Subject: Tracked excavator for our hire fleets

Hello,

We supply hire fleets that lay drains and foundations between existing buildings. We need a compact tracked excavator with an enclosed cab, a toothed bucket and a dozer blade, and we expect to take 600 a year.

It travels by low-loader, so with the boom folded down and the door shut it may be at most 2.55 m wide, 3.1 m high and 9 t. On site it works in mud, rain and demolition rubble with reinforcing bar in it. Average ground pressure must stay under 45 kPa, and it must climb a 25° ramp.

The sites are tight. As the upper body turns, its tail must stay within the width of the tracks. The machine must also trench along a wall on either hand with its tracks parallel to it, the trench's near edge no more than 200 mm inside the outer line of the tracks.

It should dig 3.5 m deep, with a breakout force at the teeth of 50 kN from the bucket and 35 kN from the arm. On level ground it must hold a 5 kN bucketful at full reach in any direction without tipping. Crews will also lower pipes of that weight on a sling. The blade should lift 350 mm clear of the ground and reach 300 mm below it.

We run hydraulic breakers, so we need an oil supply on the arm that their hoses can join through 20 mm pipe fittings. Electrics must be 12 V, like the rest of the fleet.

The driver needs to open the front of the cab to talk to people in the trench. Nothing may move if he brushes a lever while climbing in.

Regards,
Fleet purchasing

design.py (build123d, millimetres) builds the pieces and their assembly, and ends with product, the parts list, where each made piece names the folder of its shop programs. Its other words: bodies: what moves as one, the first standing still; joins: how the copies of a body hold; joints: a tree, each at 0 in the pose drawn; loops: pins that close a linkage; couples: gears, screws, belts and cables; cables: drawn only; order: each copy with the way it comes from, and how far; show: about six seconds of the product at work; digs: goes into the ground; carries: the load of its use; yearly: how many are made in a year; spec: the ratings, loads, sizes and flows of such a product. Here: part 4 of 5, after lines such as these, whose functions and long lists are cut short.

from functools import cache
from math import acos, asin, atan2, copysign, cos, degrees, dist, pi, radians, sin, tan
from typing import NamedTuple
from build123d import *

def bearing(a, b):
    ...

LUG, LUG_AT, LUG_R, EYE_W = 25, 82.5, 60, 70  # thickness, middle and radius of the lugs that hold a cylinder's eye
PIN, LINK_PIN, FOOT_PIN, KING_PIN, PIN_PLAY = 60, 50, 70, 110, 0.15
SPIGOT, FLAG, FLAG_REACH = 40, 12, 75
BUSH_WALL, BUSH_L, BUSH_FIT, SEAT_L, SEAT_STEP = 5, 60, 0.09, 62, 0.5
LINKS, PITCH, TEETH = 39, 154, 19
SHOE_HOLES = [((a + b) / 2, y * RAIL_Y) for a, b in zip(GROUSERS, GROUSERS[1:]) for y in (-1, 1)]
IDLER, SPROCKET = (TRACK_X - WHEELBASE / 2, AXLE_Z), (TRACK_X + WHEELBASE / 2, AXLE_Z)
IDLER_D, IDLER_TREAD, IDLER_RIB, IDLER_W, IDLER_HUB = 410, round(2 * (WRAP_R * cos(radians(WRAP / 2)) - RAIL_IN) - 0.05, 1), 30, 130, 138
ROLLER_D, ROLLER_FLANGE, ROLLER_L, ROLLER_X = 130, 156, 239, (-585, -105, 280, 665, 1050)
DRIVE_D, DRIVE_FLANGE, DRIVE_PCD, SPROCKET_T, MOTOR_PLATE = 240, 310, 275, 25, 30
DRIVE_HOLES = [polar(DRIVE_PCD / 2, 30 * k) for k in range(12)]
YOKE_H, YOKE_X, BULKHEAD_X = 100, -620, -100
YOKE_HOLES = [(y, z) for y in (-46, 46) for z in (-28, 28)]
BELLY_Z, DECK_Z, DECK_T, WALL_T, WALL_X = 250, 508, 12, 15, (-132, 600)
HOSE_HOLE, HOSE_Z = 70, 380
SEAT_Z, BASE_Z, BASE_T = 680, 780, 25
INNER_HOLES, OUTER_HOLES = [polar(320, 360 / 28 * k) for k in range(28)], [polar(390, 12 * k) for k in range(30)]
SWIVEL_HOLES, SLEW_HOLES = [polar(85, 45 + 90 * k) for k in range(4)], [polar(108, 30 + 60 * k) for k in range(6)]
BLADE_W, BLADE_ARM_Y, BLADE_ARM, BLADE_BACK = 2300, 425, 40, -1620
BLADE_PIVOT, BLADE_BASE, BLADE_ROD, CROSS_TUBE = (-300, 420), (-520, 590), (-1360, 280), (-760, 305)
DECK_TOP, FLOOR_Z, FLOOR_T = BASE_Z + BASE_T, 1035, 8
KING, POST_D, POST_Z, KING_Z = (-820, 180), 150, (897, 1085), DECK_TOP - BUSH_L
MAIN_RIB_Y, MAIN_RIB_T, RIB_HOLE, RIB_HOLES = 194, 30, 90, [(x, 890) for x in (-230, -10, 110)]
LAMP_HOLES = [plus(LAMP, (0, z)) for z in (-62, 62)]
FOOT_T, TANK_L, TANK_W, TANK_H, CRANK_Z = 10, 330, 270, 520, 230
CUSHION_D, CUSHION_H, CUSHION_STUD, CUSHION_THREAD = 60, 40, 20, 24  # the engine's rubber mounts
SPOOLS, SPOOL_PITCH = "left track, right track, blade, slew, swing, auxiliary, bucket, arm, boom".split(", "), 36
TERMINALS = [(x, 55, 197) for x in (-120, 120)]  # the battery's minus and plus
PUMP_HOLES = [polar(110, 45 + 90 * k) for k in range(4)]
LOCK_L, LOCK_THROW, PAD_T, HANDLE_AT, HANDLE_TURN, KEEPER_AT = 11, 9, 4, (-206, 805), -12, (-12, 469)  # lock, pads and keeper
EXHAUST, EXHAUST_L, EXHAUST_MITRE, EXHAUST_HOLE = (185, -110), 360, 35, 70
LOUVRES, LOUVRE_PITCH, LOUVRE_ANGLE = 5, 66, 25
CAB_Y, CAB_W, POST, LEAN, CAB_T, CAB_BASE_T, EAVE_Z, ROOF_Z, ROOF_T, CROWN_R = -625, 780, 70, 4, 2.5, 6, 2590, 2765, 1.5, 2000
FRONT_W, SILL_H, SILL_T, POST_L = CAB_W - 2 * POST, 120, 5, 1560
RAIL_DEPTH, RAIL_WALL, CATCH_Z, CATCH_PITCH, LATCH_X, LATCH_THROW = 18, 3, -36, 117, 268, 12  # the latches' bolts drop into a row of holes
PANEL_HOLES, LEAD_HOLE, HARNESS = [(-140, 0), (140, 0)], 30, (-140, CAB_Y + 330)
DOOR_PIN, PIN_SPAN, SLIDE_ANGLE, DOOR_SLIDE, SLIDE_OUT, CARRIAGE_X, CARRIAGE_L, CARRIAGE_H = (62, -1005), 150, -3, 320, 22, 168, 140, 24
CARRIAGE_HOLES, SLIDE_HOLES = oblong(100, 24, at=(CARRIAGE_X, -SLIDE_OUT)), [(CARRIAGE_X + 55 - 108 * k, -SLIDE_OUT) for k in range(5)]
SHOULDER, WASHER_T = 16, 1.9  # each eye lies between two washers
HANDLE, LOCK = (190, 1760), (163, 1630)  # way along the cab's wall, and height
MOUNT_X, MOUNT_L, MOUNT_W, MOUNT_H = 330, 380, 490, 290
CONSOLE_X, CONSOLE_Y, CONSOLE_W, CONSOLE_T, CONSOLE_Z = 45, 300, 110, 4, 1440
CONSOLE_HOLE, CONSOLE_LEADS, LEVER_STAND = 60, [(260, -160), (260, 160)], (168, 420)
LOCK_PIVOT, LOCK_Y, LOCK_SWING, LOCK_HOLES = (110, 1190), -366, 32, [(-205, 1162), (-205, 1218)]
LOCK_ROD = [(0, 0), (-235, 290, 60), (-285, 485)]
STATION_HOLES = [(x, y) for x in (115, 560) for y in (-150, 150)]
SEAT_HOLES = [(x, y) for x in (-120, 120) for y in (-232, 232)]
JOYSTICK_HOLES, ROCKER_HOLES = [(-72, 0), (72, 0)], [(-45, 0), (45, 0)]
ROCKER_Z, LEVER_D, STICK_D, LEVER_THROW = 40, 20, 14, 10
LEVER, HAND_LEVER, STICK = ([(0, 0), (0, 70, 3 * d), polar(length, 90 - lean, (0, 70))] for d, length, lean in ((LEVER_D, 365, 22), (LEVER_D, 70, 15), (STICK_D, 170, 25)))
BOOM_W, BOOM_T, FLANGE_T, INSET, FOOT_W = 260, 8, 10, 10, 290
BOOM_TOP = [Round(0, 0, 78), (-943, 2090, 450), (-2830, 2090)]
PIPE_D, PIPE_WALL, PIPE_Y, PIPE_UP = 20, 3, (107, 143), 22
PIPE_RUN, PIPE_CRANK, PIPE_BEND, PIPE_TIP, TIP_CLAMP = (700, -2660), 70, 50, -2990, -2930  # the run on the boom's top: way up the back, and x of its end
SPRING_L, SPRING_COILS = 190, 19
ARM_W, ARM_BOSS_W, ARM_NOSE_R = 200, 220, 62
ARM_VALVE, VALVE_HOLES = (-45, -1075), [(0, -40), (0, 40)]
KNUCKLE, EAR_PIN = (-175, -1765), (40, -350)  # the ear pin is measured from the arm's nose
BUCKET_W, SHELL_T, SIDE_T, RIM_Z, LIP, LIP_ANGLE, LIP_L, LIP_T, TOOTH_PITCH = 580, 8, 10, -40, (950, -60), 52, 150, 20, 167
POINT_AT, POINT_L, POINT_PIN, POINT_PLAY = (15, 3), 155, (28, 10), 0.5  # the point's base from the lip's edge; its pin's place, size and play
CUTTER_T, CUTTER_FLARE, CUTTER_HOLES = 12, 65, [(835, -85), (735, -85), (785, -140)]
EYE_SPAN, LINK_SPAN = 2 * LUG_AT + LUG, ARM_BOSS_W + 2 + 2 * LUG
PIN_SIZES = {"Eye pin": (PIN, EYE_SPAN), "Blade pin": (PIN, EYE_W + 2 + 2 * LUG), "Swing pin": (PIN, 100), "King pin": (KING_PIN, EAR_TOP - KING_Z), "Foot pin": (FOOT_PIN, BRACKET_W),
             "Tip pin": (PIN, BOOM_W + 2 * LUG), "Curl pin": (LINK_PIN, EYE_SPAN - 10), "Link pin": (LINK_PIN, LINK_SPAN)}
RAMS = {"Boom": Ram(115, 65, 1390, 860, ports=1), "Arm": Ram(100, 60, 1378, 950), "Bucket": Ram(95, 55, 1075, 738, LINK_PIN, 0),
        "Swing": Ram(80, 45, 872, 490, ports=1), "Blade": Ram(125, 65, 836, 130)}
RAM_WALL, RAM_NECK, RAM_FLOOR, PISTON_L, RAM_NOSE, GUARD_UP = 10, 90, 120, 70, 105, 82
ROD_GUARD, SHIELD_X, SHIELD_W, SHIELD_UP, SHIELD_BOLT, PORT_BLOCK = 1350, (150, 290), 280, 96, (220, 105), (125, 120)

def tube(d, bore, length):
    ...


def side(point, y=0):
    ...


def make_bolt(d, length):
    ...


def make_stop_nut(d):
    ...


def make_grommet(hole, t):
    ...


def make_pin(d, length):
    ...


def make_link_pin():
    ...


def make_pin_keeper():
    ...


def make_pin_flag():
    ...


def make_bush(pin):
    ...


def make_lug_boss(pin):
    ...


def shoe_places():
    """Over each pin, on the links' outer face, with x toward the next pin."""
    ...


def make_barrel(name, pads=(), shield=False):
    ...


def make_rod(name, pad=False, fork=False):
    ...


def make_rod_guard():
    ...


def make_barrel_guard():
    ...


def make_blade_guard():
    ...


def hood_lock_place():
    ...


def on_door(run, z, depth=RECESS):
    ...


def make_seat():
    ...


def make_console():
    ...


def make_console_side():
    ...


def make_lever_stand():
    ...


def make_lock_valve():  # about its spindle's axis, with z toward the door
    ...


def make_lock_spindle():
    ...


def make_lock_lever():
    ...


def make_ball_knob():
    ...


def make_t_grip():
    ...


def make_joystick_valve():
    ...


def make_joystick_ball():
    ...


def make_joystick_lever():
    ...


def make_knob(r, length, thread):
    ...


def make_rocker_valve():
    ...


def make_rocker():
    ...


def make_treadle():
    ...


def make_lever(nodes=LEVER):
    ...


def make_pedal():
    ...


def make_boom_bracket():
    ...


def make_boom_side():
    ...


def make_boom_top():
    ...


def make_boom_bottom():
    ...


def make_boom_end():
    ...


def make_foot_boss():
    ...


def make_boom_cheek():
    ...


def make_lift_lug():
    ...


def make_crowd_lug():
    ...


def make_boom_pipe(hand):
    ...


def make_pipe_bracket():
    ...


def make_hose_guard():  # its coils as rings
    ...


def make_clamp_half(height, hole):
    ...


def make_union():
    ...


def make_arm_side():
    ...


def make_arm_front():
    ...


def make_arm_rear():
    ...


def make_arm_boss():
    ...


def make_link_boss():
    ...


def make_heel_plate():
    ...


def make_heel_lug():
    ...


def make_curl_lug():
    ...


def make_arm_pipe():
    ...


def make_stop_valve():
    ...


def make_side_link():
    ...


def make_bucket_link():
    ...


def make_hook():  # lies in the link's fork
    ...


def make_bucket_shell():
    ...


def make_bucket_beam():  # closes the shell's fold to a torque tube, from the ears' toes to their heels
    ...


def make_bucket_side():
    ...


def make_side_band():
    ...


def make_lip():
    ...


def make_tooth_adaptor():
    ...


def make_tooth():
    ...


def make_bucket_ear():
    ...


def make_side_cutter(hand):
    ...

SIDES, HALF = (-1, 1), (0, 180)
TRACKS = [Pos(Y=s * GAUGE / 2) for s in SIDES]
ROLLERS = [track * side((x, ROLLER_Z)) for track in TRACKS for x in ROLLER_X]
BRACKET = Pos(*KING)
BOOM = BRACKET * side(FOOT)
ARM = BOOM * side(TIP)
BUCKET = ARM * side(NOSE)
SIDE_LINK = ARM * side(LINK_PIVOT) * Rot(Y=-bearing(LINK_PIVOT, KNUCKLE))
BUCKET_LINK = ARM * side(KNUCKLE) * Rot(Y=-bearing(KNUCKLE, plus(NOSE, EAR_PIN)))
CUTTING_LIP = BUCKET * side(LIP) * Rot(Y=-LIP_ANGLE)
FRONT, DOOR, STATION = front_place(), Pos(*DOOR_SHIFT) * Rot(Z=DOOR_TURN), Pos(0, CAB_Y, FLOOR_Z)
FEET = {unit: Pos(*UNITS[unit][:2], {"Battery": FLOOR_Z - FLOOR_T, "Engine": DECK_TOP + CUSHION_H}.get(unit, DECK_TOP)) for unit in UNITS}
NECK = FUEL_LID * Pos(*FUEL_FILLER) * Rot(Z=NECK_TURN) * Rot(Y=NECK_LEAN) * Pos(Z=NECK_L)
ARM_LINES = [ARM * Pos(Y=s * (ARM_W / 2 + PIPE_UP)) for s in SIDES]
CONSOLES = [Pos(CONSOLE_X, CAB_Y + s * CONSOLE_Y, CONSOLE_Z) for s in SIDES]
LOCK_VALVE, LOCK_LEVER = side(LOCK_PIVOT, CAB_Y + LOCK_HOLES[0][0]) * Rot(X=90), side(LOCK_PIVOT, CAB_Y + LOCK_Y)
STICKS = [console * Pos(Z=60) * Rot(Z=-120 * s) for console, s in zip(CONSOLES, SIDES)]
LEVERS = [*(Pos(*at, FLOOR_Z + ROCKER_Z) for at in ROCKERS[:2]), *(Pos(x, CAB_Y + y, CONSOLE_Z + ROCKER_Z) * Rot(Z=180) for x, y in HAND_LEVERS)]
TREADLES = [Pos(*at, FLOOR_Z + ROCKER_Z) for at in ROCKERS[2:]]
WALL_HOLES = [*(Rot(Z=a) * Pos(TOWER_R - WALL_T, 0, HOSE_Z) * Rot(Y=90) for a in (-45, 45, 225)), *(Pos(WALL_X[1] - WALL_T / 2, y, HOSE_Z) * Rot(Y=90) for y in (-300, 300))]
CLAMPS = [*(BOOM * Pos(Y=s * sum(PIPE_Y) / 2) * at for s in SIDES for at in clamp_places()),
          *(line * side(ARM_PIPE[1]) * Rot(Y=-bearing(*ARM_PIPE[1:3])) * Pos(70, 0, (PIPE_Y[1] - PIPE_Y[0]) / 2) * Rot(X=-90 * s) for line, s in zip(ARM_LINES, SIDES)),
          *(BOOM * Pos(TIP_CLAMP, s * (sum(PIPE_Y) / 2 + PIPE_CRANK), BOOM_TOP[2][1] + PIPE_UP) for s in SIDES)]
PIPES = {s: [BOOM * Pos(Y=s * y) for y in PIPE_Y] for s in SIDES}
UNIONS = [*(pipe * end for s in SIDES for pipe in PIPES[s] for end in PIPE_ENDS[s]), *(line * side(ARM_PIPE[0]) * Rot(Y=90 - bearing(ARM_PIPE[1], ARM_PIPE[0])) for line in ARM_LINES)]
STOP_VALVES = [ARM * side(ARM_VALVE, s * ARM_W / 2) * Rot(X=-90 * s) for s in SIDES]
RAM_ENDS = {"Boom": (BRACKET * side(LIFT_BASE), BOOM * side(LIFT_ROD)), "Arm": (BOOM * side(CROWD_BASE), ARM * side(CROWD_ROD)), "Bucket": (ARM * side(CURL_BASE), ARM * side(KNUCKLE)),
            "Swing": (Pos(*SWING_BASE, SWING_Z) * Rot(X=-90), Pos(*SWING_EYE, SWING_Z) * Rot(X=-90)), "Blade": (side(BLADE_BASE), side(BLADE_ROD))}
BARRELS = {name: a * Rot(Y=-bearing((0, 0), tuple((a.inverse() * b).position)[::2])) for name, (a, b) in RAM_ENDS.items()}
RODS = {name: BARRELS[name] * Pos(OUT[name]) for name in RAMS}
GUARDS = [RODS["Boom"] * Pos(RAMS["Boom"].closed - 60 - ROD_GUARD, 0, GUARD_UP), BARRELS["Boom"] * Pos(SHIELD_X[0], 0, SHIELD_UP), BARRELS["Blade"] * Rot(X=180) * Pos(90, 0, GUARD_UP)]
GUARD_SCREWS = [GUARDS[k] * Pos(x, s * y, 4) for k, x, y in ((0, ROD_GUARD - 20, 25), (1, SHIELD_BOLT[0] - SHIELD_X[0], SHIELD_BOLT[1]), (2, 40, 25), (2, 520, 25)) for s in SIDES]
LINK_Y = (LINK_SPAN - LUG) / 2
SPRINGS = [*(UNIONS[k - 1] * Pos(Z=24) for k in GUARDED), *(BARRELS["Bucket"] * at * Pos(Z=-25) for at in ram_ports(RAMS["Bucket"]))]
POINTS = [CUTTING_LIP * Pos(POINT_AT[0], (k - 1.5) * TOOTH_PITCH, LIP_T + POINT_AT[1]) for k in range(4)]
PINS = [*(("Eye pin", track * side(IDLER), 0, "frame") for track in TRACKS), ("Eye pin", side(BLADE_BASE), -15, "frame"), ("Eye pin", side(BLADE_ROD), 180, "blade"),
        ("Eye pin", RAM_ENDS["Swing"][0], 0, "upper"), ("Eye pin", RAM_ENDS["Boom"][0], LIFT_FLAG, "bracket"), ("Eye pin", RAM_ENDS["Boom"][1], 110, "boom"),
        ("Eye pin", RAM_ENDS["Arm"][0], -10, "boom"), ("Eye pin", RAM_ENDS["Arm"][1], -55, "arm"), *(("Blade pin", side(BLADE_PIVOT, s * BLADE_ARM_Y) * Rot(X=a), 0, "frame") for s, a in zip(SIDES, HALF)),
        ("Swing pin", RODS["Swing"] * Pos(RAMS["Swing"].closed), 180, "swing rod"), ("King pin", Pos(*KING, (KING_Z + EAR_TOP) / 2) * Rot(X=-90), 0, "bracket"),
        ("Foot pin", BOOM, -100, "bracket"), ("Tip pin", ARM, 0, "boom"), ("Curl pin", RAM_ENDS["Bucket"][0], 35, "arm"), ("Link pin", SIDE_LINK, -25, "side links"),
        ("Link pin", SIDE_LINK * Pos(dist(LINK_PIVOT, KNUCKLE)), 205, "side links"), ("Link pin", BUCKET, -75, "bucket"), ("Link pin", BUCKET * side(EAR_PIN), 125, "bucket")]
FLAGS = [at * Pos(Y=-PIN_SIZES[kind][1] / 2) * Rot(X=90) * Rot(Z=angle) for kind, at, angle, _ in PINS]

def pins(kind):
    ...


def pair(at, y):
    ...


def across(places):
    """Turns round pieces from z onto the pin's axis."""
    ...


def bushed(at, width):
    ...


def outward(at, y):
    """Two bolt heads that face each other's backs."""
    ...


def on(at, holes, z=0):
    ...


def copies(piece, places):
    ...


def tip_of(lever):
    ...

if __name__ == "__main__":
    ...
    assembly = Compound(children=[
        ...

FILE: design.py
        STATION * Pos(MOUNT_X, 0, 6 + MOUNT_H) * make_seat(),  # Seat
        *copies(make_bolt(8, 25), on(STATION * Pos(MOUNT_X), SEAT_HOLES, MOUNT_H + 12)),  # Seat bolt
        *copies(make_stop_nut(8), [at * Rot(X=180) for at in on(STATION * Pos(MOUNT_X), SEAT_HOLES, MOUNT_H + 1)]),  # Seat nut
        *copies(make_bolt(8, 16), on(STATION, STATION_HOLES, 6)),  # Station bolt
        *copies(make_grommet(CONSOLE_HOLE, FLOOR_T + 6), on(STATION, CONSOLE_LEADS, -FLOOR_T)),  # Console grommet
        *copies(make_console(), CONSOLES),  # Console
        *copies(make_console_side(), [at for console in CONSOLES for at in pair(console, (CONSOLE_W - CONSOLE_T) / 2)]),  # Console side
        Pos(0, CAB_Y, CONSOLE_Z) * make_lever_stand(),  # Lever stand

        LOCK_VALVE * make_lock_valve(),  # Lock valve
        LOCK_VALVE * make_lock_spindle(),  # Lock spindle
        LOCK_LEVER * make_lock_lever(),  # Lock lever
        LOCK_LEVER * tip_of(make_lock_lever()) * make_ball_knob(),  # Lock knob
        *copies(make_bolt(8, 16), [Pos(MOUNT_X - MOUNT_L / 2 + 5, CAB_Y + y, z) * Rot(Y=90) for y, z in LOCK_HOLES]),  # Lock screw
        *copies(make_joystick_valve(), CONSOLES),  # Joystick valve
        *copies(make_joystick_ball(), STICKS),  # Joystick ball
        *copies(make_joystick_lever(), [at * Pos(Z=25) for at in STICKS]),  # Joystick lever
        *copies(make_knob(24, 70, STICK_D), [at * Pos(Z=25) * tip_of(make_joystick_lever()) for at in STICKS]),  # Joystick knob
        *copies(make_rocker_valve(), [at * Pos(Z=-ROCKER_Z) for at in LEVERS[:3]]),  # Lever valve
        *copies(make_rocker(), LEVERS[:3]),  # Lever rocker
        LEVERS[3] * Pos(Z=-ROCKER_Z) * make_rocker_valve(),  # Throttle control
        LEVERS[3] * make_rocker(),  # Throttle rocker
        *copies(make_lever(), [at * Pos(Z=25) for at in LEVERS[:2]]),  # Lever
        *copies(make_lever(HAND_LEVER), [at * Pos(Z=25) for at in LEVERS[2:]]),  # Hand lever
        *copies(make_t_grip(), [at * Pos(Z=25) * tip_of(make_lever()) * Rot(Z=a) for at, a in zip(LEVERS, HALF[::-1])]),  # Travel grip
        *copies(make_knob(18, 30, LEVER_D), [at * Pos(Z=25) * tip_of(make_lever(HAND_LEVER)) for at in LEVERS[2:]]),  # Lever knob
        *copies(make_pedal(), [at * Pos(Z=75) * Rot(X=a) for at, a in zip(LEVERS, HALF[::-1])]),  # Pedal
        *copies(make_rocker_valve(), [at * Pos(Z=-ROCKER_Z) for at in TREADLES]),  # Treadle valve
        *copies(make_treadle(), TREADLES),  # Treadle
        *copies(make_bolt(6, 12), [bolt for at in CONSOLES for bolt in on(at, JOYSTICK_HOLES, 6)]),  # Joystick screw
        *copies(make_bolt(8, 16), [bolt for at in LEVERS + TREADLES for bolt in on(at, ROCKER_HOLES, 6 - ROCKER_Z)]),  # Station screw

        BRACKET * make_boom_bracket(),  # Boom bracket
        *copies(make_boom_side(), pair(BOOM, (BOOM_W - BOOM_T) / 2)),  # Boom side
        BOOM * make_boom_top(),  # Boom top
        BOOM * make_boom_bottom(),  # Boom bottom
        BOOM * make_boom_end(),  # Boom end
        BOOM * Rot(X=90) * make_foot_boss(),  # Foot boss
        *copies(make_boom_cheek(), pair(BOOM, (BOOM_W + LUG) / 2)),  # Boom cheek
        *copies(make_lift_lug(), pair(BOOM, LUG_AT)),  # Lift lug
        *copies(make_crowd_lug(), pair(BOOM, LUG_AT)),  # Crowd lug
        *copies(make_boom_pipe(-1), PIPES[-1]),  # Left boom pipe
        *copies(make_boom_pipe(1), PIPES[1]),  # Right boom pipe
        *copies(make_pipe_bracket(), [BOOM * Pos(TIP_CLAMP, s * (BOOM_W / 2 + LUG), BOOM_TOP[2][1]) * Rot(Z=a) for s, a in zip(SIDES, HALF[::-1])]),  # Pipe bracket
        *copies(make_clamp_half(PIPE_UP - 0.5, 8), CLAMPS),  # Clamp base
        *copies(make_clamp_half(17.5, 9), [at * Rot(X=180) for at in CLAMPS]),  # Clamp cap
        *copies(make_bolt(8, 30), [at * Pos(Z=18) for at in CLAMPS]),  # Clamp bolt
        *copies(make_union(), UNIONS),  # Union
        *copies(make_hose_guard(), SPRINGS),  # Hose guard

        *copies(make_arm_side(), pair(ARM, (ARM_W - BOOM_T) / 2)),  # Arm side
        ARM * make_arm_front(),  # Arm front
        ARM * make_arm_rear(),  # Arm rear
        ARM * make_heel_plate(),  # Heel plate
        ARM * Rot(X=90) * make_arm_boss(),  # Arm boss
        *copies(make_link_boss(), across([SIDE_LINK, BUCKET])),  # Link boss
        *copies(make_heel_lug(), pair(ARM, LUG_AT)),  # Heel lug
        *copies(make_curl_lug(), pair(ARM, LUG_AT - 2.5)),  # Curl lug
        *copies(make_arm_pipe(), ARM_LINES),  # Arm pipe
        *copies(make_stop_valve(), STOP_VALVES),  # Stop valve
        *copies(make_bolt(8, 16), [bolt for at in STOP_VALVES for bolt in on(at, VALVE_HOLES, 8)]),  # Valve screw
        *copies(make_side_link(), pair(SIDE_LINK, LINK_Y)),  # Side link
        BUCKET_LINK * make_bucket_link(),  # Bucket link
        BUCKET_LINK * make_hook(),  # Hook

        BUCKET * make_bucket_shell(),  # Bucket shell
        BUCKET * make_bucket_beam(),  # Bucket beam
        CUTTING_LIP * make_lip(),  # Lip
        *copies(make_bucket_side(), pair(BUCKET, (BUCKET_W + SIDE_T) / 2)),  # Bucket side
        *copies(make_side_band(), pair(BUCKET, (BUCKET_W + 3 * SIDE_T) / 2)),  # Side band
        *copies(make_bucket_ear(), pair(BUCKET, LINK_Y)),  # Bucket ear
        *copies(make_tooth_adaptor(), POINTS),  # Tooth adaptor
        *copies(make_tooth(), POINTS),  # Tooth
        *copies(tube(POINT_PIN[1], 6, 70), across([at * Pos(POINT_PIN[0]) for at in POINTS])),  # Tooth pin
        BUCKET * Pos(Y=-BUCKET_W / 2 - 2 * SIDE_T) * make_side_cutter(-1),  # Left side cutter
        BUCKET * Pos(Y=BUCKET_W / 2 + 2 * SIDE_T) * make_side_cutter(1),  # Right side cutter
        *copies(make_bolt(16, 55), [at for p in CUTTER_HOLES for at in outward(BUCKET * side(p), BUCKET_W / 2 + 2 * SIDE_T + CUTTER_T)]),  # Cutter bolt
        *copies(make_stop_nut(16), [at * Rot(X=180) for p in CUTTER_HOLES for at in outward(BUCKET * side(p), BUCKET_W / 2)]),  # Cutter nut

        BARRELS["Boom"] * make_barrel("Boom", shield=True),  # Boom barrel
        RODS["Boom"] * make_rod("Boom", pad=True),  # Boom rod
        BARRELS["Arm"] * make_barrel("Arm"),  # Arm barrel
        RODS["Arm"] * make_rod("Arm"),  # Arm rod
        BARRELS["Bucket"] * make_barrel("Bucket"),  # Bucket barrel
        RODS["Bucket"] * make_rod("Bucket"),  # Bucket rod
        BARRELS["Swing"] * make_barrel("Swing"),  # Swing barrel
        RODS["Swing"] * make_rod("Swing", fork=True),  # Swing rod
        BARRELS["Blade"] * mirror(make_barrel("Blade", [(130, GUARD_UP), (610, GUARD_UP)]), Plane.XY),  # Blade barrel
        RODS["Blade"] * make_rod("Blade"),  # Blade rod
        GUARDS[0] * make_rod_guard(),  # Rod guard
        GUARDS[1] * make_barrel_guard(),  # Barrel guard
        GUARDS[2] * make_blade_guard(),  # Blade guard
        *copies(make_bolt(10, 20), GUARD_SCREWS),  # Guard bolt

        *copies(make_lug_boss(PIN), across([at for pin in PINS[2:5] + PINS[6:9] for at in pair(pin[1], (LUG_AT - LUG / 2 + EYE_W / 2 + 1) / 2)])),  # Lug boss
        *copies(make_lug_boss(LINK_PIN), across(pair(RAM_ENDS["Bucket"][0], (LUG_AT - LUG / 2 + EYE_W / 2 + 1) / 2))),  # Curl boss
        *copies(make_bush(PIN), [*(at for track in TRACKS for at in bushed(track * side(IDLER), IDLER_HUB)), *across(pair(side(BLADE_PIVOT), BLADE_ARM_Y)), *bushed(ARM, BOOM_W - 2)]),  # Bush
        *copies(make_bush(FOOT_PIN), bushed(BOOM, FOOT_W)),  # Foot bush

        *copies(make_bush(LINK_PIN), [*(at for roller in ROLLERS for at in bushed(roller, ROLLER_L)), *(at for boss in (SIDE_LINK, BUCKET, BUCKET * side(EAR_PIN)) for at in bushed(boss, ARM_BOSS_W)),
                                       *bushed(BUCKET_LINK, EYE_W + 2 + 2 * BUSH_L)]),  # Small bush
        *copies(make_bush(KING_PIN), [Pos(*KING, z + BUSH_L / 2) for z in (POST_Z[0], POST_Z[1] - BUSH_L, KING_Z)]),  # King bush
        *copies(make_pin(*PIN_SIZES["Eye pin"]), pins("Eye pin")),  # Eye pin
        *copies(make_pin(*PIN_SIZES["Blade pin"]), pins("Blade pin")),  # Blade pin
        *copies(make_pin(*PIN_SIZES["Swing pin"]), pins("Swing pin")),  # Swing pin
        *copies(make_pin(*PIN_SIZES["King pin"]), pins("King pin")),  # King pin
        *copies(make_pin(*PIN_SIZES["Foot pin"]), pins("Foot pin")),  # Foot pin
        *copies(make_pin(*PIN_SIZES["Tip pin"]), pins("Tip pin")),  # Tip pin
        *copies(make_pin(*PIN_SIZES["Curl pin"]), pins("Curl pin")),  # Curl pin
        *copies(make_link_pin(), pins("Link pin")),  # Link pin
        *copies(make_pin_flag(), FLAGS),  # Pin flag
        *copies(make_bolt(12, 30), [flag * Pos(FLAG_REACH, 0, FLAG) for flag in FLAGS]),  # Flag bolt
        *copies(make_pin_keeper(), [flag * Pos(Z=-LINK_SPAN) * Rot(X=180) for flag in pins("Link pin")]),  # Pin keeper
        *copies(make_bolt(12, 30), [flag * Pos(x, 0, -LINK_SPAN - FLAG) * Rot(X=180) for flag in pins("Link pin") for x in (0, FLAG_REACH)]),  # Keeper bolt
    ])


# Pieces

S355, DC01, ALLOY = "structural steel S355", "steel DC01", "alloy steel 42CrMo4"
YELLOW, GREY, BLACK = "#e6b422 paint", "dark grey paint", "black paint"
MADE = [
    (S355, GREY, "Belly plate, Tower half, Front wall, Rear wall, Deck, Ring seat, Pivot lug, Tower lug, Track beam, Beam end, Bulkhead, Left idler guard, Right idler guard, "
                 "Idler guide, Side guide, Carrier stand, Motor plate, Chain guard, Yoke base, Yoke arm, Mouldboard, Blade box, Blade end, Blade arm, Blade boss, Cross tube, Blade gusset, "
                 "Blade lug, Blade guard, Base plate, Left skirt, Right skirt, Skirt rib, Front plate, King post, Left nose wall, Right nose wall, Nose plate, Nose doubler, "
                 "King boss, Main rib, Ballast, Swing stand, Swing gusset, Swing lug, Floor post, Bonnet stay, Tank floor, Tank wall, Oil tank lid, Fuel tank lid, Filler neck, "
                 "Hose plate, Floor, Station base, Seat mount, Console, Console side, Lever stand, Bucket shell, Bucket beam, Bucket side, Side band, Bucket ear, Pin keeper"),
    (S355, "blackened steel", "Pin flag"),
    (S355, YELLOW, "Boom side, Boom top, Boom bottom, Boom end, Foot boss, Boom cheek, Lift lug, Crowd lug, Arm side, Arm front, Arm rear, Heel plate, Arm boss, Link boss, "
                   "Heel lug, Curl lug, Side link, Hook, Lug boss, Curl boss, Rod guard, Barrel guard, Left boom pipe, Right boom pipe, Pipe bracket, Arm pipe, Cab base, Cab post, "
                   "Post liner, Cab sill, Cab header, Cab pillar, Lower door rail, Upper door rail, Door stile, Door head, Door foot, Door striker, Grab handle, Bonnet handle, "
                   "Handle pad, Hood keeper"),
    (S355, BLACK, "Exhaust flange, Exhaust pipe, Door link, Guide link, Door tube, Door carrier, Lever, Hand lever, Lock lever, Pedal"),
    (ALLOY, BLACK, "Joystick lever"),
    (DC01, YELLOW, "Bonnet wall, Bonnet top, Hood, Left cab wall, Right cab wall, Rear cab wall, Roof, Eave, Door, Front panel"),
    (DC01, BLACK, "Shelf, Grille, Louvre, Lamp cover"),
    ("aluminium 6063-T6", BLACK, "Window rail, Window sill, Latch spacer"),
    ("wear steel 450 HB", GREY, "Lip"),
    (ALLOY, GREY, "Shoe, Idler, Cutting edge, Tooth adaptor, Tooth, Left side cutter, Right side cutter"),
    (ALLOY, "blackened steel", "Eye pin, Blade pin, Swing pin, King pin, Foot pin, Tip pin, Curl pin, Link pin, Roller shaft"),
    ("steel C45", GREY, "Sprocket, Roller half"),
    ("cast steel", YELLOW, "Boom bracket, Bucket link"),
    ("cast steel", GREY, "Counterweight"),
    ("foam", "black rubber", "Door seal"),
    ("rubber EPDM", "black rubber", "Upper window rubber, Lower window rubber, Glass run, Sill run, Pane trim, Pane stop")]
# Bolts from M12 up are of class 10.9, and those in tapped holes are set with locking compound
BOLTS = {"M5x10": "Lamp screw", "M5x12": "Grille screw, Instrument screw, Panel screw, Slide screw", "M5x20": "Carriage screw", "M6x12": "Cover screw, Joystick screw", "M6x16": "Handle screw",
         "M8x16": "Station bolt, Station screw, Valve screw, Lock screw", "M8x25": "Seat bolt", "M8x30": "Clamp bolt, Terminal bolt", "M10x16": "Bonnet bolt", "M10x20": "Guard bolt, Exhaust bolt",
         "M10x30": "Manifold bolt", "M12x30": "Shoe bolt, Swivel bolt, Foot bolt, Flag bolt, Keeper bolt, Cab bolt", "M12x35": "Pump bolt", "M14x45": "Yoke bolt, Sprocket bolt",
         "M14x55": "Motor bolt", "M16x30": "Chain guard bolt", "M16x40": "Slew motor bolt", "M16x45": "Tensioner bolt", "M16x50": "Outer ring bolt", "M16x55": "Cutter bolt",
         "M16x80": "Inner ring bolt", "M20x45": "Roller bolt", "M20x90": "Ballast bolt", "M24x130": "Counterweight bolt"}
GROMMETS = {"Wall": (HOSE_HOLE, WALL_T), "Rib": (RIB_HOLE, MAIN_RIB_T), "Floor": (LEAD_HOLE, FLOOR_T), "Console": (CONSOLE_HOLE, FLOOR_T + 6), "Header": (LEAD_HOLE, SILL_T)}
THREAD_PITCH = {5: 0.8, 6: 1, 8: 1.25, 10: 1.5, 12: 1.75, 14: 2, 16: 2, 19: 1, 20: 1.5, 24: 3, 36: 2, 42: 2}
RELIEF_BAR, TOOTH_FORCE, CROWD_FORCE, PAYLOAD = 245, 55000, 38000, 5000  # newtons: rated at the teeth from bucket and arm, and a heaped bucket of wet soil
STROKE_END = 1 / 3  # the rated forces are reached at the linkages' best lever (58 and 40 kN); this share of them is left at the ends of the strokes


def threads(d, places, length, male=False, pitch=None):
    return [{"male": male, "d": d, "pitch": pitch or THREAD_PITCH[d], "from": list(at.position), "to": list((at * Pos(Z=-length)).position)} for at in places]


def bought(name, finish, kg=None, threads=(), material="steel"):
    return {"bought": name, "finish": finish, "material": material, **({"grams": 1000 * kg} if kg else {}), "threads": list(threads)}


def pads(*places):
    return [thread for x, z in places for thread in threads(10, [Pos(x, y, z) * Rot(X=180 * (z < 0)) for y in (-25, 25)], 20)]


ZERO = Pos()
DRIVE, RING, SLEW, SWIVEL = ("two-speed track drive, piston motor with planetary gear and brake, 9 kNm", "slewing ring 840, 77 inner teeth, module 7",
                             "slew drive, piston motor with planetary gear and brake, 14-tooth pinion, 3 kNm", "hydraulic swivel joint, 8 ways, 280 bar")
PLUNGER, WIPER_UNIT = "index plunger M16x1.5, pin 8, travel 8, with rest position", "wiper motor 12 V 30 W with self-locking worm gear, in its housing"
SASH_LATCH, LOCK_UNIT = f"spring-loaded sliding window latch, bolt 8, throw {LATCH_THROW}", "rotary pilot shut-off valve with two detents, 35 bar"
DOOR_GUIDE = f"linear guide 15 with long carriage, friction brake and end stops, travel {DOOR_SLIDE}"
PUSH_LOCK, TURN_LOCK = "push lock M19 with key, 9 mm throw", "quarter-turn latch M19 with detents, key outside and handle inside, cam 84"
RAM_NAMES = {name: f"hydraulic cylinder {ram.bore}/{ram.rod} x {ram.stroke}, {ram.pin} mm pins, with holding valve, {RELIEF_BAR} bar" for name, ram in RAMS.items()}
RAM_THREADS = {"Boom barrel": threads(10, pair(side((SHIELD_BOLT[0], SHIELD_UP)), SHIELD_BOLT[1]), 20), "Boom rod": pads((RAMS["Boom"].closed - 80, GUARD_UP)), "Blade barrel": pads((130, -GUARD_UP), (610, -GUARD_UP)),
               "Swing rod": threads(12, [Pos(RAMS["Swing"].closed - FLAG_REACH, -50) * Rot(X=90)], 26)}
pieces = {
    **{name: {"folder": name.lower().replace(" ", "_"), "material": material, "finish": finish} for material, finish, names in MADE for name in names.split(", ")},
    **{name: {"bought": "ISO4017 " + size} for size, names in BOLTS.items() for name in names.split(", ")},
    **{f"{name} {part}": bought(RAM_NAMES[name], finish, threads=RAM_THREADS.get(f"{name} {part}", ())) for name in RAMS for part, finish in (("barrel", YELLOW), ("rod", "chrome"))},
    **{name: bought(f"toughened safety glass {t} mm, cut to shape", "clear", material="glass")
       for name, t in (("Lower pane", 5), ("Upper pane", 5), ("Side pane", 4), ("Rear pane", 4), ("Upper door pane", 4), ("Lower door pane", 4))},
    **{name: bought(f"self-lubricating graphite-plugged bronze bush {d} x {d + 2 * BUSH_WALL} x {BUSH_L}", "bronze", material="phosphor bronze")
       for name, d in (("Bush", PIN), ("Small bush", LINK_PIN), ("Foot bush", FOOT_PIN), ("King bush", KING_PIN))},
    **{f"{name} grommet": {**bought(f"rubber grommet for a {d} mm hole, {t} mm panel", "black rubber", material="rubber"), "flexible": True} for name, (d, t) in GROMMETS.items()},
    **{f"{name} nut": {"bought": f"ISO10511 M{d}"} for name, d in (("Grille", 5), ("Seat", 8), ("Cutter", 16))},
    "Catch nut": {"bought": "ISO4035 M16x1.5"},
    "Catch body": bought(PLUNGER, "zinc steel", threads=threads(16, [Pos(Z=-1)], 25, True, 1.5)),
    "Catch pin": bought(PLUNGER, "black plastic"),
    "Door stop": {"bought": "ISO4762 M10x10"},
    "Track chain": bought(f"sealed track chain, {LINKS} links, pitch {PITCH}", GREY, 175, threads(12, [hole for at in shoe_places() for hole in on(at, SHOE_HOLES)], 26)),
    "Tensioner": bought("track adjuster, recoil spring with grease ram", GREY, 28, threads(14, on(ZERO, YOKE_HOLES, 22), 22) + threads(16, [Pos(Z=BULKHEAD_X - YOKE_X)], 30)),
    "Carrier shaft": bought("sealed carrier roller 90", GREY, threads=threads(24, [Pos(Z=-80)], 35, True)),
    "Carrier roller": bought("sealed carrier roller 90", GREY),
    "Travel motor": bought(DRIVE, GREY, 50, threads(14, on(ZERO, DRIVE_HOLES, -105), 25)),
    "Travel hub": bought(DRIVE, GREY, 40, threads(14, on(ZERO, DRIVE_HOLES, -SPROCKET_T / 2), 27)),
    "Swivel body": bought(SWIVEL, GREY, 22, threads(12, on(ZERO, SWIVEL_HOLES, 24), 24)),
    "Swivel stem": bought(SWIVEL, GREY, 10),
    "Inner race": bought(RING, "blackened steel"),
    "Outer race": bought(RING, GREY, threads=threads(16, on(ZERO, OUTER_HOLES, BASE_Z - SEAT_Z), 32)),
    "Slew motor": bought(SLEW, GREY, 55),
    "Slew pinion": bought(SLEW, "blackened steel"),
    "Engine": bought("four-cylinder diesel engine 42 kW, with fan, air and fuel filters, feed pump, silencer, alternator and 12 V starter", GREY, 260,
                     threads(12, on(Pos(0, -290, CRANK_Z) * Rot(X=90), PUMP_HOLES), 24) + threads(10, on(Pos(*EXHAUST, 540), [(0, -40), (0, 40)]), 20)),
    "Engine mount": bought(f"rubber-metal engine mount {CUSHION_D} x {CUSHION_H} with overload stop, M12 stud and thread, 450 N/mm, 2 kN", "black rubber", 0.4,
                           threads(12, [ZERO], CUSHION_STUD, True) + threads(12, [Pos(Z=CUSHION_H)], CUSHION_THREAD)),
    "Pump": bought("power-limited axial piston pump 2 x 28 cm3 with pilot pump and coupling, 245 bar", GREY, 38),
    "Radiator": bought("radiator with oil cooler", BLACK, 30, material="aluminium"),
    "Valve bank": bought(f"pilot-operated control valve, {len(SPOOLS)} spools, relief {RELIEF_BAR} bar", GREY, 55),
    "Battery": bought("lead-acid starter battery 12 V 90 Ah with M8 insert terminals, in its tray", "black plastic", 23, threads(8, [Pos(*TERMINALS[1])], 16), "PP"),
    "Main fuse": bought("bolt-on terminal fuse 30 A for an M8 bolt", "black plastic", 0.15, material="PA6"),
    "Suction pipe": bought("suction pipe DN32 with strainer, M42 x 2", "zinc steel", threads=threads(42, [ZERO], 14, True)),
    "Fuel pipe": bought("fuel pick-up pipe with strainer, M20 x 1.5", "zinc steel", threads=threads(20, [ZERO], 14, True)),
    "Return filter": bought("return filter with bypass and down pipe, 125 l/min, M42 x 2", BLACK, 2.5, threads(42, [ZERO], 14, True)),
    "Headlamp": bought("headlamp 12 V 25 W", "white plastic", 0.4, threads(5, [Pos(0, p[1]) for p in LAMP_HOLES], 12), "PC"),
    "Filler cap": bought("filler cap with breather M36 x 2", "black plastic", 0.2, threads(36, [ZERO], 15, True), "PA6"),
    "Manifold": bought("hydraulic bulkhead block, 8 separate ways", "zinc steel", 9, threads(20, [Pos(25, y, 110) for y in (-30, 30)], 16)),
    "Adaptor": bought("hose adaptor M20 x 1.5 with swivel nut, DN12", "zinc steel", threads=threads(20, [ZERO], 14, True)),
    "Union": bought("cutting-ring hose union for 20 mm pipe", "zinc steel"),
    "Clamp base": bought("twin pipe clamp 20, weld-on base", "zinc steel", threads=threads(8, [Pos(Z=-0.5)], 21)),
    "Clamp cap": bought("twin pipe clamp 20, cap", "zinc steel"),
    "Stop valve": bought("high-pressure stop valve for 20 mm pipe", "zinc steel"),
    "Hinge foot": bought("weld-on torque hinge 200, 35 Nm", BLACK),
    "Hinge strap": bought("weld-on torque hinge 200, 35 Nm", BLACK),
    "Hood lock": bought(PUSH_LOCK, "chrome", threads=threads(19, [ZERO], LOCK_L, True), material="zinc"),
    "Hood bolt": bought(PUSH_LOCK, "chrome"),
    "Door lock": bought(TURN_LOCK, "chrome", threads=threads(19, [ZERO], LOCK_L, True), material="zinc"),
    "Door cam": bought(TURN_LOCK, "chrome"),
    "Lock nut": bought("panel nut M19 x 1", "zinc steel", threads=threads(19, [Pos(Z=4)], 4)),
    "Skylight": bought("acrylic skylight pane 5 mm", "clear", material="acrylic"),
    "Instrument box": bought("gauge cluster 12 V with hour meter, key switch, start relay, lamp and wiper switches and their 5 A fuses", "black plastic", 0.4, threads(5, [Pos(x) * Rot(X=180) for x in (-45, 45)], 12), "ABS"),
    "Window latch": bought(SASH_LATCH, "black plastic", material="PA6"),
    "Latch bolt": bought(SASH_LATCH, "zinc steel"),
    "Slide rail": bought(DOOR_GUIDE, "zinc steel", threads=threads(5, [Pos(*p) * Rot(X=180) for p in SLIDE_HOLES], 9)),
    "Carriage": bought(DOOR_GUIDE, "zinc steel", threads=threads(5, on(ZERO, CARRIAGE_HOLES, CARRIAGE_H), 10)),
    "Lock valve": bought(LOCK_UNIT, GREY, threads=threads(8, [Pos(30, z - LOCK_PIVOT[1]) * Rot(Y=90) for _, z in LOCK_HOLES], 14)),
    "Lock spindle": bought(LOCK_UNIT, "zinc steel", threads=threads(14, [Pos(Z=LOCK_HOLES[0][0] - LOCK_Y) * Rot(Z=bearing(*LOCK_ROD[:2])) * Pos(20) * Rot(Y=90)], 20)),
    "Lock knob": bought("ball knob 40, M14", "black plastic", threads=threads(14, [ZERO], 18), material="PA6"),
    "Travel grip": bought("offset T-handle 112, M20", "black plastic", threads=threads(LEVER_D, [ZERO], 20, pitch=2.5), material="PA6"),
    "Hose guard": bought(f"steel spring guard 26 x {SPRING_L} for DN12 hose", "zinc steel", 0.15),
    "Tooth pin": bought("spring pin ISO 8752 10 x 70", "blackened steel"),
    "Wiper motor": bought(WIPER_UNIT, "black plastic", 1.2, material="PA6"),
    "Wiper spindle": bought(WIPER_UNIT, "zinc steel"),
    "Wiper arm": bought("clamp-on wiper arm for an 8 mm knurled spindle, with 280 mm blade", BLACK, 0.3),
    "Door handle": bought("cab door pull handle", "black plastic", threads=threads(6, [Pos(0, y) * Rot(X=180) for y in (-55, 55)], 15), material="PA6"),
    "Door washer": bought("nylon washer 12.2 x 24 x 1.9", "black plastic", material="PA6"),
    "Shoulder screw": bought(f"shoulder screw 12 x {SHOULDER}, M10", "blackened steel", threads=threads(10, [Pos(Z=-SHOULDER)], 11, True)),
    "Seat": bought("operator's seat with bolsters and armrests", "black plastic", 22, material="PVC"),
    "Joystick valve": bought("self-centring joystick pilot valve with boot, 35 bar", "black plastic", 3.5),
    "Joystick ball": bought("self-centring joystick pilot valve with boot, 35 bar", "zinc steel", threads=threads(14, [Pos(Z=45)], 20)),
    "Lever valve": bought("self-centring lever pilot valve, 35 bar", GREY),
    "Lever rocker": bought("self-centring lever pilot valve, 35 bar", GREY, threads=threads(LEVER_D, [Pos(Z=45)], 20, pitch=2.5)),
    "Treadle valve": bought("self-centring pedal pilot valve, 35 bar", GREY),
    "Treadle": bought("self-centring pedal pilot valve, 35 bar", BLACK),
    "Throttle control": bought("throttle control with friction brake", GREY),
    "Throttle rocker": bought("throttle control with friction brake", GREY, threads=threads(LEVER_D, [Pos(Z=45)], 20, pitch=2.5)),
    "Joystick knob": bought("tapered knob 48, M14", "black plastic", threads=threads(14, [ZERO], 20), material="PA6"),
    "Lever knob": bought("tapered knob 36, M20", "black plastic", threads=threads(LEVER_D, [ZERO], 20, pitch=2.5), material="PA6")}


# Order of assembly, with the joins that each step makes; welds are MIG fillets

LEFT, RIGHT, AHEAD, BACK, ABOVE, BELOW = (0, -1, 0), (0, 1, 0), (-1, 0, 0), (1, 0, 0), (0, 0, 1), (0, 0, -1)
joins, members = [], {}


def some(name, *numbers):
    return [f"{name}-{k}" for k in numbers]


def first(name, count, start=1):
    return some(name, *range(start, start + count))


def listed(names):
    return [name if "-" in name or name[0] == "@" else name + "-1" for name in names.split(", ")] if isinstance(names, str) else names


def put(names, way=ABOVE, **joined):
    """One step. way: where the copies come from, a place whose z is that way, or a list of moves."""
    for how, others in joined.items():
        join(names, others, how)
    way = list(Plane(way).z_dir) if isinstance(way, Location) else way
    return {"put": listed(names), **({"path": way} if isinstance(way, list) and isinstance(way[0], tuple) else {"from": way, "travel": 7000})}


def join(names, others, how="weld"):
    joins.extend([a, b, how] for a in listed(names) for b in listed(others))


def unit(name, *steps):
    """What is built aside; members keeps its copies."""
    members[name] = [copy for step in steps for item in step["put"] for copy in (members[item[1:]] if item[0] == "@" else [item])]
    return {"group": name, "steps": list(steps)}


def pin_unit(k):
    kind = PINS[k - 1][0]
    pin = f"{kind}-{sum(other[0] == kind for other in PINS[:k])}"
    return unit(f"pin {k}", put(pin), put(f"Pin flag-{k}", FLAGS[k - 1], weld=pin))


def pinned(k, way=None):
    return [put(f"@pin {k}", way or FLAGS[k - 1]), put(f"Flag bolt-{k}", way or FLAGS[k - 1])]


def each(name, places, start=1):
    return [put(f"{name}-{k}", at) for k, at in enumerate(places, start)]


def lugs(name, onto, way, boss, start):
    return [put(some(name, 1, 2), way, weld=onto), *(put(f"{boss}-{start + k}", way, weld=f"{name}-{k + 1}") for k in (0, 1))]


def bushes(name, start, boss):
    return [put(f"{name}-{start}", LEFT, press=boss), put(f"{name}-{start + 1}", RIGHT, press=boss)]


def clear_of(y, *onward):
    return [(0, y, 0), *onward]


RISE, DROP, UP_THE_POSTS = (0, 0, 4000), (0, 0, -4000), tuple(Plane(FRONT).y_dir)
order = [pin_unit(k) for k in range(1, len(PINS) + 1)]
for k, inward, lid in ((1, RIGHT, "Oil tank lid"), (2, LEFT, "Fuel tank lid")):
    beam = f"Track beam-{k}"
    order += [
        unit(f"beam {k}", put(beam), put(f"Bulkhead-{k}", BELOW, weld=beam), put(f"Beam end-{k}", BACK, weld=beam), put(f"Left idler guard-{k}", LEFT, weld=beam),
             put(f"Right idler guard-{k}", RIGHT, weld=beam), put(first("Idler guide", 2, 4 * k - 3), AHEAD, weld=f"Left idler guard-{k}"),
             put(first("Idler guide", 2, 4 * k - 1), AHEAD, weld=f"Right idler guard-{k}"),
             *(put(f"Side guide-{n}", AHEAD, weld=f"{hand} idler guard-{k}, Idler guide-{2 * n - 1}") for n, hand in ((2 * k - 1, "Left"), (2 * k, "Right"))),
             put(f"Carrier stand-{k}", weld=beam), put(f"Motor plate-{k}", inward, weld=beam)),
        unit(f"idler {k}", put(f"Idler-{k}"), *bushes("Bush", 2 * k - 1, f"Idler-{k}")),
        unit(f"yoke {k}", put(f"Yoke base-{k}"), put(first("Yoke arm", 2, 2 * k - 1), AHEAD, weld=f"Yoke base-{k}"), put(f"Tensioner-{k}", BACK),
             put(first("Yoke bolt", 4, 4 * k - 3), AHEAD), put(f"@idler {k}", AHEAD), *pinned(k)),
        unit(f"tank {k}", put(f"Tank floor-{k}"), put(f"Tank wall-{2 * k - 1}", weld=f"Tank floor-{k}"), put(f"Tank wall-{2 * k}", weld=f"Tank floor-{k}, Tank wall-{2 * k - 1}"),
             put(lid, weld=first("Tank wall", 2, 2 * k - 1))),
        unit(f"joystick {k}", put(f"Joystick valve-{k}, Joystick ball-{k}"), put(f"Joystick lever-{k}"), put(f"Joystick knob-{k}", STICKS[k - 1] * tip_of(make_joystick_lever())))]
    join(beam, f"Belly plate, Deck, Front wall-{k}, Rear wall")
order += [unit(f"roller {k}", put(f"Roller half-{2 * k - 1}"), put(f"Roller half-{2 * k}", RIGHT, weld=f"Roller half-{2 * k - 1}"),
               *(put(f"Small bush-{n}", way, press=f"Roller half-{n}") for n, way in ((2 * k - 1, LEFT), (2 * k, RIGHT))), put(f"Roller shaft-{k}", LEFT)) for k in range(1, 11)]

order += [unit(f"pipe {k}", put(pipe), *(put(f"Union-{u}", UNIONS[u - 1], crimp=pipe) for u in (2 * k - 1, 2 * k)))
          for k, pipe in enumerate(first("Left boom pipe", 2) + first("Right boom pipe", 2), 1)]
for k in (1, 2):
    order += [unit(f"lever {k}", put(f"Lever-{k}"), put(f"Pedal-{k}", BELOW, weld=f"Lever-{k}"), put(f"Travel grip-{k}", LEVERS[k - 1] * tip_of(make_lever()))),
              unit(f"lever {k + 2}", put(f"Hand lever-{k}"), put(f"Lever knob-{k}", LEVERS[k + 1] * tip_of(make_lever(HAND_LEVER)))),
              unit(f"console {k}", put(f"Console-{k}"), *(put(f"Console side-{n}", way, weld=f"Console-{k}") for n, way in ((2 * k - 1, LEFT), (2 * k, RIGHT))))]
order += [
    unit("lower frame", put("Belly plate"), put("Tower half", weld="Belly plate"), put("Tower half-2", weld="Belly plate, Tower half"),
         put(some("Front wall", 1, 2), weld="Belly plate, Tower half"),
         put("Rear wall", weld="Belly plate"), put("Deck", weld="Tower half, Tower half-2, Front wall, Front wall-2, Rear wall"), put("Ring seat", weld="Tower half, Tower half-2"),
         put(some("Pivot lug", 1, 2), AHEAD, weld="Front wall"), put(some("Pivot lug", 3, 4), AHEAD, weld="Front wall-2"), *lugs("Tower lug", "Tower half, Ring seat", AHEAD, "Lug boss", 1),
         put("@beam 1", LEFT), put("@beam 2", RIGHT)),
    unit("blade", put("Mouldboard"), put("Cutting edge", AHEAD, weld="Mouldboard"), put("Blade box", BACK, weld="Mouldboard"),
         put("Blade end", LEFT, weld="Mouldboard, Blade box, Cutting edge"),
         put("Blade end-2", RIGHT, weld="Mouldboard, Blade box, Cutting edge"), put(some("Blade arm", 1, 2), BACK, weld="Blade box"), put("Cross tube", weld="Blade arm, Blade arm-2"),
         *(step for k, way in ((1, LEFT), (2, RIGHT)) for step in (put(f"Blade boss-{k}", way, weld=f"Blade arm-{k}"), put(f"Blade gusset-{k}", weld=f"Blade arm-{k}, Blade box"))),
         *lugs("Blade lug", "Blade box", ABOVE, "Lug boss", 3), put("Bush-5", LEFT, press="Blade boss"), put("Bush-6", RIGHT, press="Blade boss-2")),
    unit("blade cylinder", put("Blade barrel, Blade rod"), put("Blade guard", GUARDS[2]), put(first("Guard bolt", 4, 5), GUARDS[2])),
    unit("boom cylinder", put("Boom barrel, Boom rod"), put("Rod guard", GUARDS[0]), put("Barrel guard", GUARDS[0]), put(first("Guard bolt", 4), GUARDS[0])),
    unit("upper frame", put("Base plate"), put("Left skirt, Right skirt", weld="Base plate"), put("Front plate", AHEAD, weld="Base plate"),
         put("Skirt rib, Skirt rib-2", LEFT, weld="Left skirt"),
         put("Left nose wall, Right nose wall, Main rib, Main rib-2", weld="Base plate"), put("King boss", BELOW, weld="Base plate"), put("King post", AHEAD, weld="Left nose wall, Right nose wall"),
         put("Nose plate", weld="King post, Left nose wall, Right nose wall, Main rib, Main rib-2"),
         put("Nose doubler", weld="Nose plate, King post"), put(["Swing stand-1", *first("Floor post", 10), *first("Bonnet stay", 3)], weld="Base plate"),
         put("Swing gusset", weld="Base plate, Swing stand"),
         *lugs("Swing lug", "Swing stand", [(0, 200, 0), RISE], "Lug boss", 5), put("King bush", [(0, 0, -70), (-2000, 0, 0)], press="King post"),
         put("King bush-2", press="King post"), put("King bush-3", BELOW, press="King boss"),
         put(first("Rib grommet", 3), [(0, 60, 0), (300, 0, 0), RISE]), put("Rib grommet-4", [(0, -60, 0), RISE])),
    unit("oil tank", put("@tank 1"), put("Suction pipe, Return filter, Filler cap")),
    unit("fuel tank", put("@tank 2"), put("Filler neck", weld="Fuel tank lid"), put("Fuel pipe, Adaptor-5"), put("Filler cap-2", NECK)),
    unit("lamp", put("Lamp cover"), put("Headlamp", BACK), put(first("Lamp screw", 2), AHEAD)),
    unit("exhaust", put("Exhaust flange"), put("Exhaust pipe", weld="Exhaust flange")),
    unit("power unit", put("Engine"), put("@exhaust"), put(first("Exhaust bolt", 2)), put("Pump", LEFT), put(first("Pump bolt", 4), LEFT)),
    unit("station", put("Station base"), put("Seat mount", weld="Station base"), put("@console 1", LEFT), put("@console 2", RIGHT), put("Lever stand", RIGHT, weld="Seat mount")),
    unit("lock lever", put("Lock lever"), put("Lock knob", LOCK_LEVER * tip_of(make_lock_lever()))),
    unit("hood", put("Hood"), put("Hinge foot, Hinge strap"), put("Hood lock, Hood bolt", hood_lock_place()),
         *(put(name, [tuple(-30 * Plane(hood_lock_place()).z_dir), DROP]) for name in ("Lock nut", "Hood keeper"))),
    unit("grille", put("Grille"), *(put(f"Louvre-{k + 1}", AHEAD, weld="Grille") for k in range(LOUVRES))),
    unit("bonnet", put("Bonnet wall"), put("Bonnet top", weld="Bonnet wall"), put("Bonnet handle", weld="Bonnet top"), put(first("Handle pad", 2), BELOW, weld="Bonnet top"),
         put("@hood"), put("@grille", AHEAD), put(first("Grille screw", 4), AHEAD), put(first("Grille nut", 4), [(30, 0, 0), DROP])),
    unit("door", put("Door"), put("Door head, Door foot", RIGHT, weld="Door"), put(first("Door stile", 2), RIGHT, weld="Door"), put("Upper window rubber, Lower window rubber", LEFT, glue="Door"),
         put("Upper door pane", RIGHT, glue="Upper window rubber"),
         put("Lower door pane", RIGHT, glue="Lower window rubber"), put("Door handle, Door lock", DOOR * on_door(*LOCK)),
         *(put(names, DOOR * on_door(*LOCK) * Rot(X=180)) for names in ("Handle screw, Handle screw-2, Lock nut-2", "Door cam")),
         put("Slide rail, Carriage"), put(first("Slide screw", 5), [(0, 0, -30), (0, 300, 0), RISE]), put("Door carrier"), put(first("Carriage screw", 4))),
    unit("door arm", put("Door tube"), put("Door link", BELOW, weld="Door tube"), put("Door link-2", weld="Door tube")),
    unit("catch", put("Catch body, Catch pin"), put("Catch nut")),
    unit("lower window", put("Lower pane"), put("Pane trim", UP_THE_POSTS, glue="Lower pane"), *(put(f"Window latch-{k}, Latch bolt-{k}", BACK) for k in (1, 2))),
    unit("upper window", put("Upper pane"), put(first("Latch spacer", 2), BACK, glue="Upper pane"), *(put(f"Window latch-{k}, Latch bolt-{k}", BACK) for k in (3, 4))),
    *(unit(f"rail {k}", put(f"Window rail-{k}"), put(f"Glass run-{k}", way, glue=f"Window rail-{k}"), put(f"Pane stop-{k}", way, glue=f"Glass run-{k}")) for k, way in ((1, LEFT), (2, RIGHT))),
    *(unit(f"sill {k}", put(f"Window sill-{k}"), put(f"Sill run-{k}", LEFT, glue=f"Window sill-{k}")) for k in (1, 2)),
    unit("front window", put("@rail 1"), put("@lower window", LEFT), put("@upper window", LEFT), put("@sill 1", LEFT), put("@sill 2", LEFT), put("@rail 2", LEFT)),
    *(unit(f"post {k}", put(f"Cab post-{k}"), put(f"Post liner-{k}", BACK, weld=f"Cab post-{k}")) for k in (1, 2)),
    unit("roof", put("Roof"), put("Eave", BELOW, weld="Roof")),
    unit("cab", put("Cab base"), put("@post 1"), put("@post 2"), put("Cab sill, Cab header", AHEAD, weld="Post liner, Post liner-2"), put("Left cab wall", BACK, weld="Cab base, Post liner"),
         put("Right cab wall", BACK, weld="Cab base, Post liner-2"), put("Rear cab wall", BACK, weld="Cab base, Left cab wall, Right cab wall"),
         put("Cab pillar", weld="Cab base, Left cab wall"), put("Cab pillar-2", weld="Cab base, Right cab wall"),
         put("Lower door rail, Upper door rail", weld="Left cab wall"), put("Door striker", [(0, 200, 0), (200, 0, 0), RISE], weld="Left cab wall"),
         put("Shelf", [(0, -150, 0), (100, 0, 0), RISE], weld="Right cab wall"),
         put("Grab handle", [(20, 0, 0), (0, 200, 0), (300, 0, 0), RISE], weld="Post liner"),
         put("@roof"), put("Instrument box", [(0, -200, 0), DROP]),
         put(first("Instrument screw", 2), [(0, 0, -90), (0, -200, 0), DROP]), put("Skylight", glue="Roof"),
         put("Side pane", RIGHT, glue="Right cab wall"), put("Rear pane", BACK, glue="Rear cab wall"), put("Door seal", LEFT, glue="Left cab wall"),
         put("Header grommet", [tuple(-30 * Plane(FRONT).z_dir), DROP]), put("Door stop", [(0, 0, -30), (0, 200, 0), DROP]), put("@door arm", LEFT), put("Guide link", LEFT),
         put(first("Door washer", 6), LEFT), put("@door", LEFT),
         *(put([f"{name}-{k + skip}" for k in numbers], [(0, 0, z), (-150, 350, 0), DROP])
           for name, skip in (("Door washer", 6), ("Shoulder screw", 0)) for numbers, z in (((1, 4, 6), -30), ((2, 3, 5), 30))),
         put("@catch", [(0, 0, -40), (-150, 350, 0), DROP])),
    unit("boom", put("Boom side"), put("Boom top, Boom bottom, Foot boss", RIGHT, weld="Boom side"), put("Boom side-2", RIGHT, weld="Boom top, Boom bottom, Foot boss"),
         put("Boom cheek", LEFT, weld="Boom side"),
         put("Boom cheek-2", RIGHT, weld="Boom side-2"), put("Boom end", AHEAD, weld="Boom cheek, Boom cheek-2"), *lugs("Lift lug", "Boom bottom", BELOW, "Lug boss", 7),
         *lugs("Crowd lug", "Boom top", ABOVE, "Lug boss", 9), put(first("Clamp base", 4), weld="Boom side"),
         put(first("Clamp base", 4, 5), weld="Boom side-2"), *bushes("Foot bush", 1, "Foot boss"),
         *(step for k, way in ((1, LEFT), (2, RIGHT)) for step in (put(f"Pipe bracket-{k}", way, weld=f"Boom cheek-{k}"), put(f"Clamp base-{k + 10}", weld=f"Pipe bracket-{k}"))),
         *(put(f"@pipe {k}", (0.5, 0, 0.87)) for k in range(1, 5)), *(step for name in ("Clamp cap", "Clamp bolt") for step in (*each(name, CLAMPS[:8]), put(first(name, 2, 11))))),
    *(unit(f"arm line {k}", put(f"Arm pipe-{k}"), put(f"Union-{k + 8}", UNIONS[k + 7], crimp=f"Arm pipe-{k}"), put(f"Stop valve-{k}", BACK, crimp=f"Arm pipe-{k}")) for k in (1, 2)),
    unit("arm", put("Arm side"), put("Arm front, Arm rear, Arm boss, Link boss, Link boss-2", RIGHT, weld="Arm side"),
         put("Arm side-2", RIGHT, weld="Arm front, Arm rear, Arm boss, Link boss, Link boss-2"),
         put("Heel plate", weld="Arm side, Arm side-2"), *lugs("Heel lug", "Heel plate", ABOVE, "Lug boss", 11), *lugs("Curl lug", "Arm front", AHEAD, "Curl boss", 1),
         put("Clamp base-9", LEFT, weld="Arm side"), put("Clamp base-10", RIGHT, weld="Arm side-2"),
         *bushes("Bush", 7, "Arm boss"), *bushes("Small bush", 21, "Link boss"), *bushes("Small bush", 23, "Link boss-2"),
         *(put(names, way) for k, way in ((1, LEFT), (2, RIGHT)) for names in (f"@arm line {k}", f"Clamp cap-{k + 8}", [f"Clamp bolt-{k + 8}", *first("Valve screw", 2, 2 * k - 1)]))),
    unit("bucket link", put("Bucket link"), put("Hook", BUCKET_LINK, weld="Bucket link"), *bushes("Small bush", 25, "Bucket link"), *bushes("Small bush", 27, "Bucket link")),
    unit("bucket", put("Bucket shell"), put("Lip", weld="Bucket shell"), put("Bucket beam", LEFT, weld="Bucket shell"),
         *(step for k, way in ((1, LEFT), (2, RIGHT)) for step in (put(f"Bucket side-{k}", way, weld="Bucket shell, Lip, Bucket beam"), put(f"Side band-{k}", way, weld=f"Bucket side-{k}"))),
         put(some("Bucket ear", 1, 2), AHEAD, weld="Bucket shell"), put(first("Tooth adaptor", 4), tuple(Plane(CUTTING_LIP).x_dir), weld="Lip"),
         put(first("Tooth", 4), tuple(Plane(CUTTING_LIP).x_dir)), *(put(f"Tooth pin-{k}", clear_of(80 if k < 3 else -80, RISE), press=f"Tooth adaptor-{k}") for k in range(1, 5)),
         put("Left side cutter", LEFT), put("Right side cutter", RIGHT),
         put(some("Cutter bolt", 1, 3, 5), LEFT), put(some("Cutter bolt", 2, 4, 6), RIGHT), put(some("Cutter nut", 1, 3, 5), clear_of(40, (-200, 0, 0), RISE)),
         put(some("Cutter nut", 2, 4, 6), clear_of(-40, (-200, 0, 0), RISE))),

    put("@lower frame"), *(put(f"Wall grommet-{k}", [tuple(-40 * Plane(at).z_dir), (-at.position.X / 2, -at.position.Y / 2, 0), RISE]) for k, at in enumerate(WALL_HOLES[:3], 1)),
    put(first("Wall grommet", 2, 4), BACK), put(first("Chain guard", 4), BELOW), put(some("Chain guard bolt", 1, 3, 5, 7), clear_of(-60, DROP)),
    put(some("Chain guard bolt", 2, 4, 6, 8), clear_of(60, DROP)),
    put("@yoke 1", AHEAD), put("@yoke 2", AHEAD), put(first("Tensioner bolt", 2), [(60, 0, 0), DROP]), *(put(f"@roller {k}", BELOW) for k in range(1, 11)),
    put(some("Roller bolt", *range(1, 21, 2)), clear_of(-70, DROP)), put(some("Roller bolt", *range(2, 21, 2)), clear_of(70, DROP)),
    *(step for k, way, y in ((1, LEFT, 150), (2, RIGHT, -150)) for step in (
        put(f"Carrier shaft-{k}, Carrier roller-{k}", way), put(f"Travel motor-{k}, Travel hub-{k}", way), put(first("Motor bolt", 12, 12 * k - 11), clear_of(y + y / 5, (3000, 0, 0))),
        put(f"Sprocket-{k}", way), put(first("Sprocket bolt", 12, 12 * k - 11), way))),
    {"put": first("Track chain", 2), "in_place": "wound"},
    *(step for k, at in sorted(enumerate(shoe_places()), key=lambda shoe: -shoe[0] % LINKS)  # each lip comes down on the nose of the shoe before it
      for step in (put(some("Shoe", k + 1, k + 1 + LINKS), at), put(first("Shoe bolt", 4, 4 * k + 1) + first("Shoe bolt", 4, 4 * (k + LINKS) + 1), at))),
    put("@blade", AHEAD), *pinned(10, clear_of(-135, (-150, 0, 0), RISE)), *pinned(11, clear_of(135, (-150, 0, 0), RISE)),
    put("@blade cylinder"), *pinned(3, clear_of(-220, RISE)), *pinned(4, clear_of(-220, RISE)),
    put("Swivel body, Swivel stem"), put(first("Swivel bolt", 4), BELOW), put("Inner race, Outer race"), put(first("Inner ring bolt", 28)),
    put("@upper frame"), *(put(f"Outer ring bolt-{k}", [(0, 0, 60), (-70 - OUTER_HOLES[k - 1][0], 0, 0), RISE]) for k in range(10, 19)),
    put(first("Outer ring bolt", 9) + first("Outer ring bolt", 12, 19)),
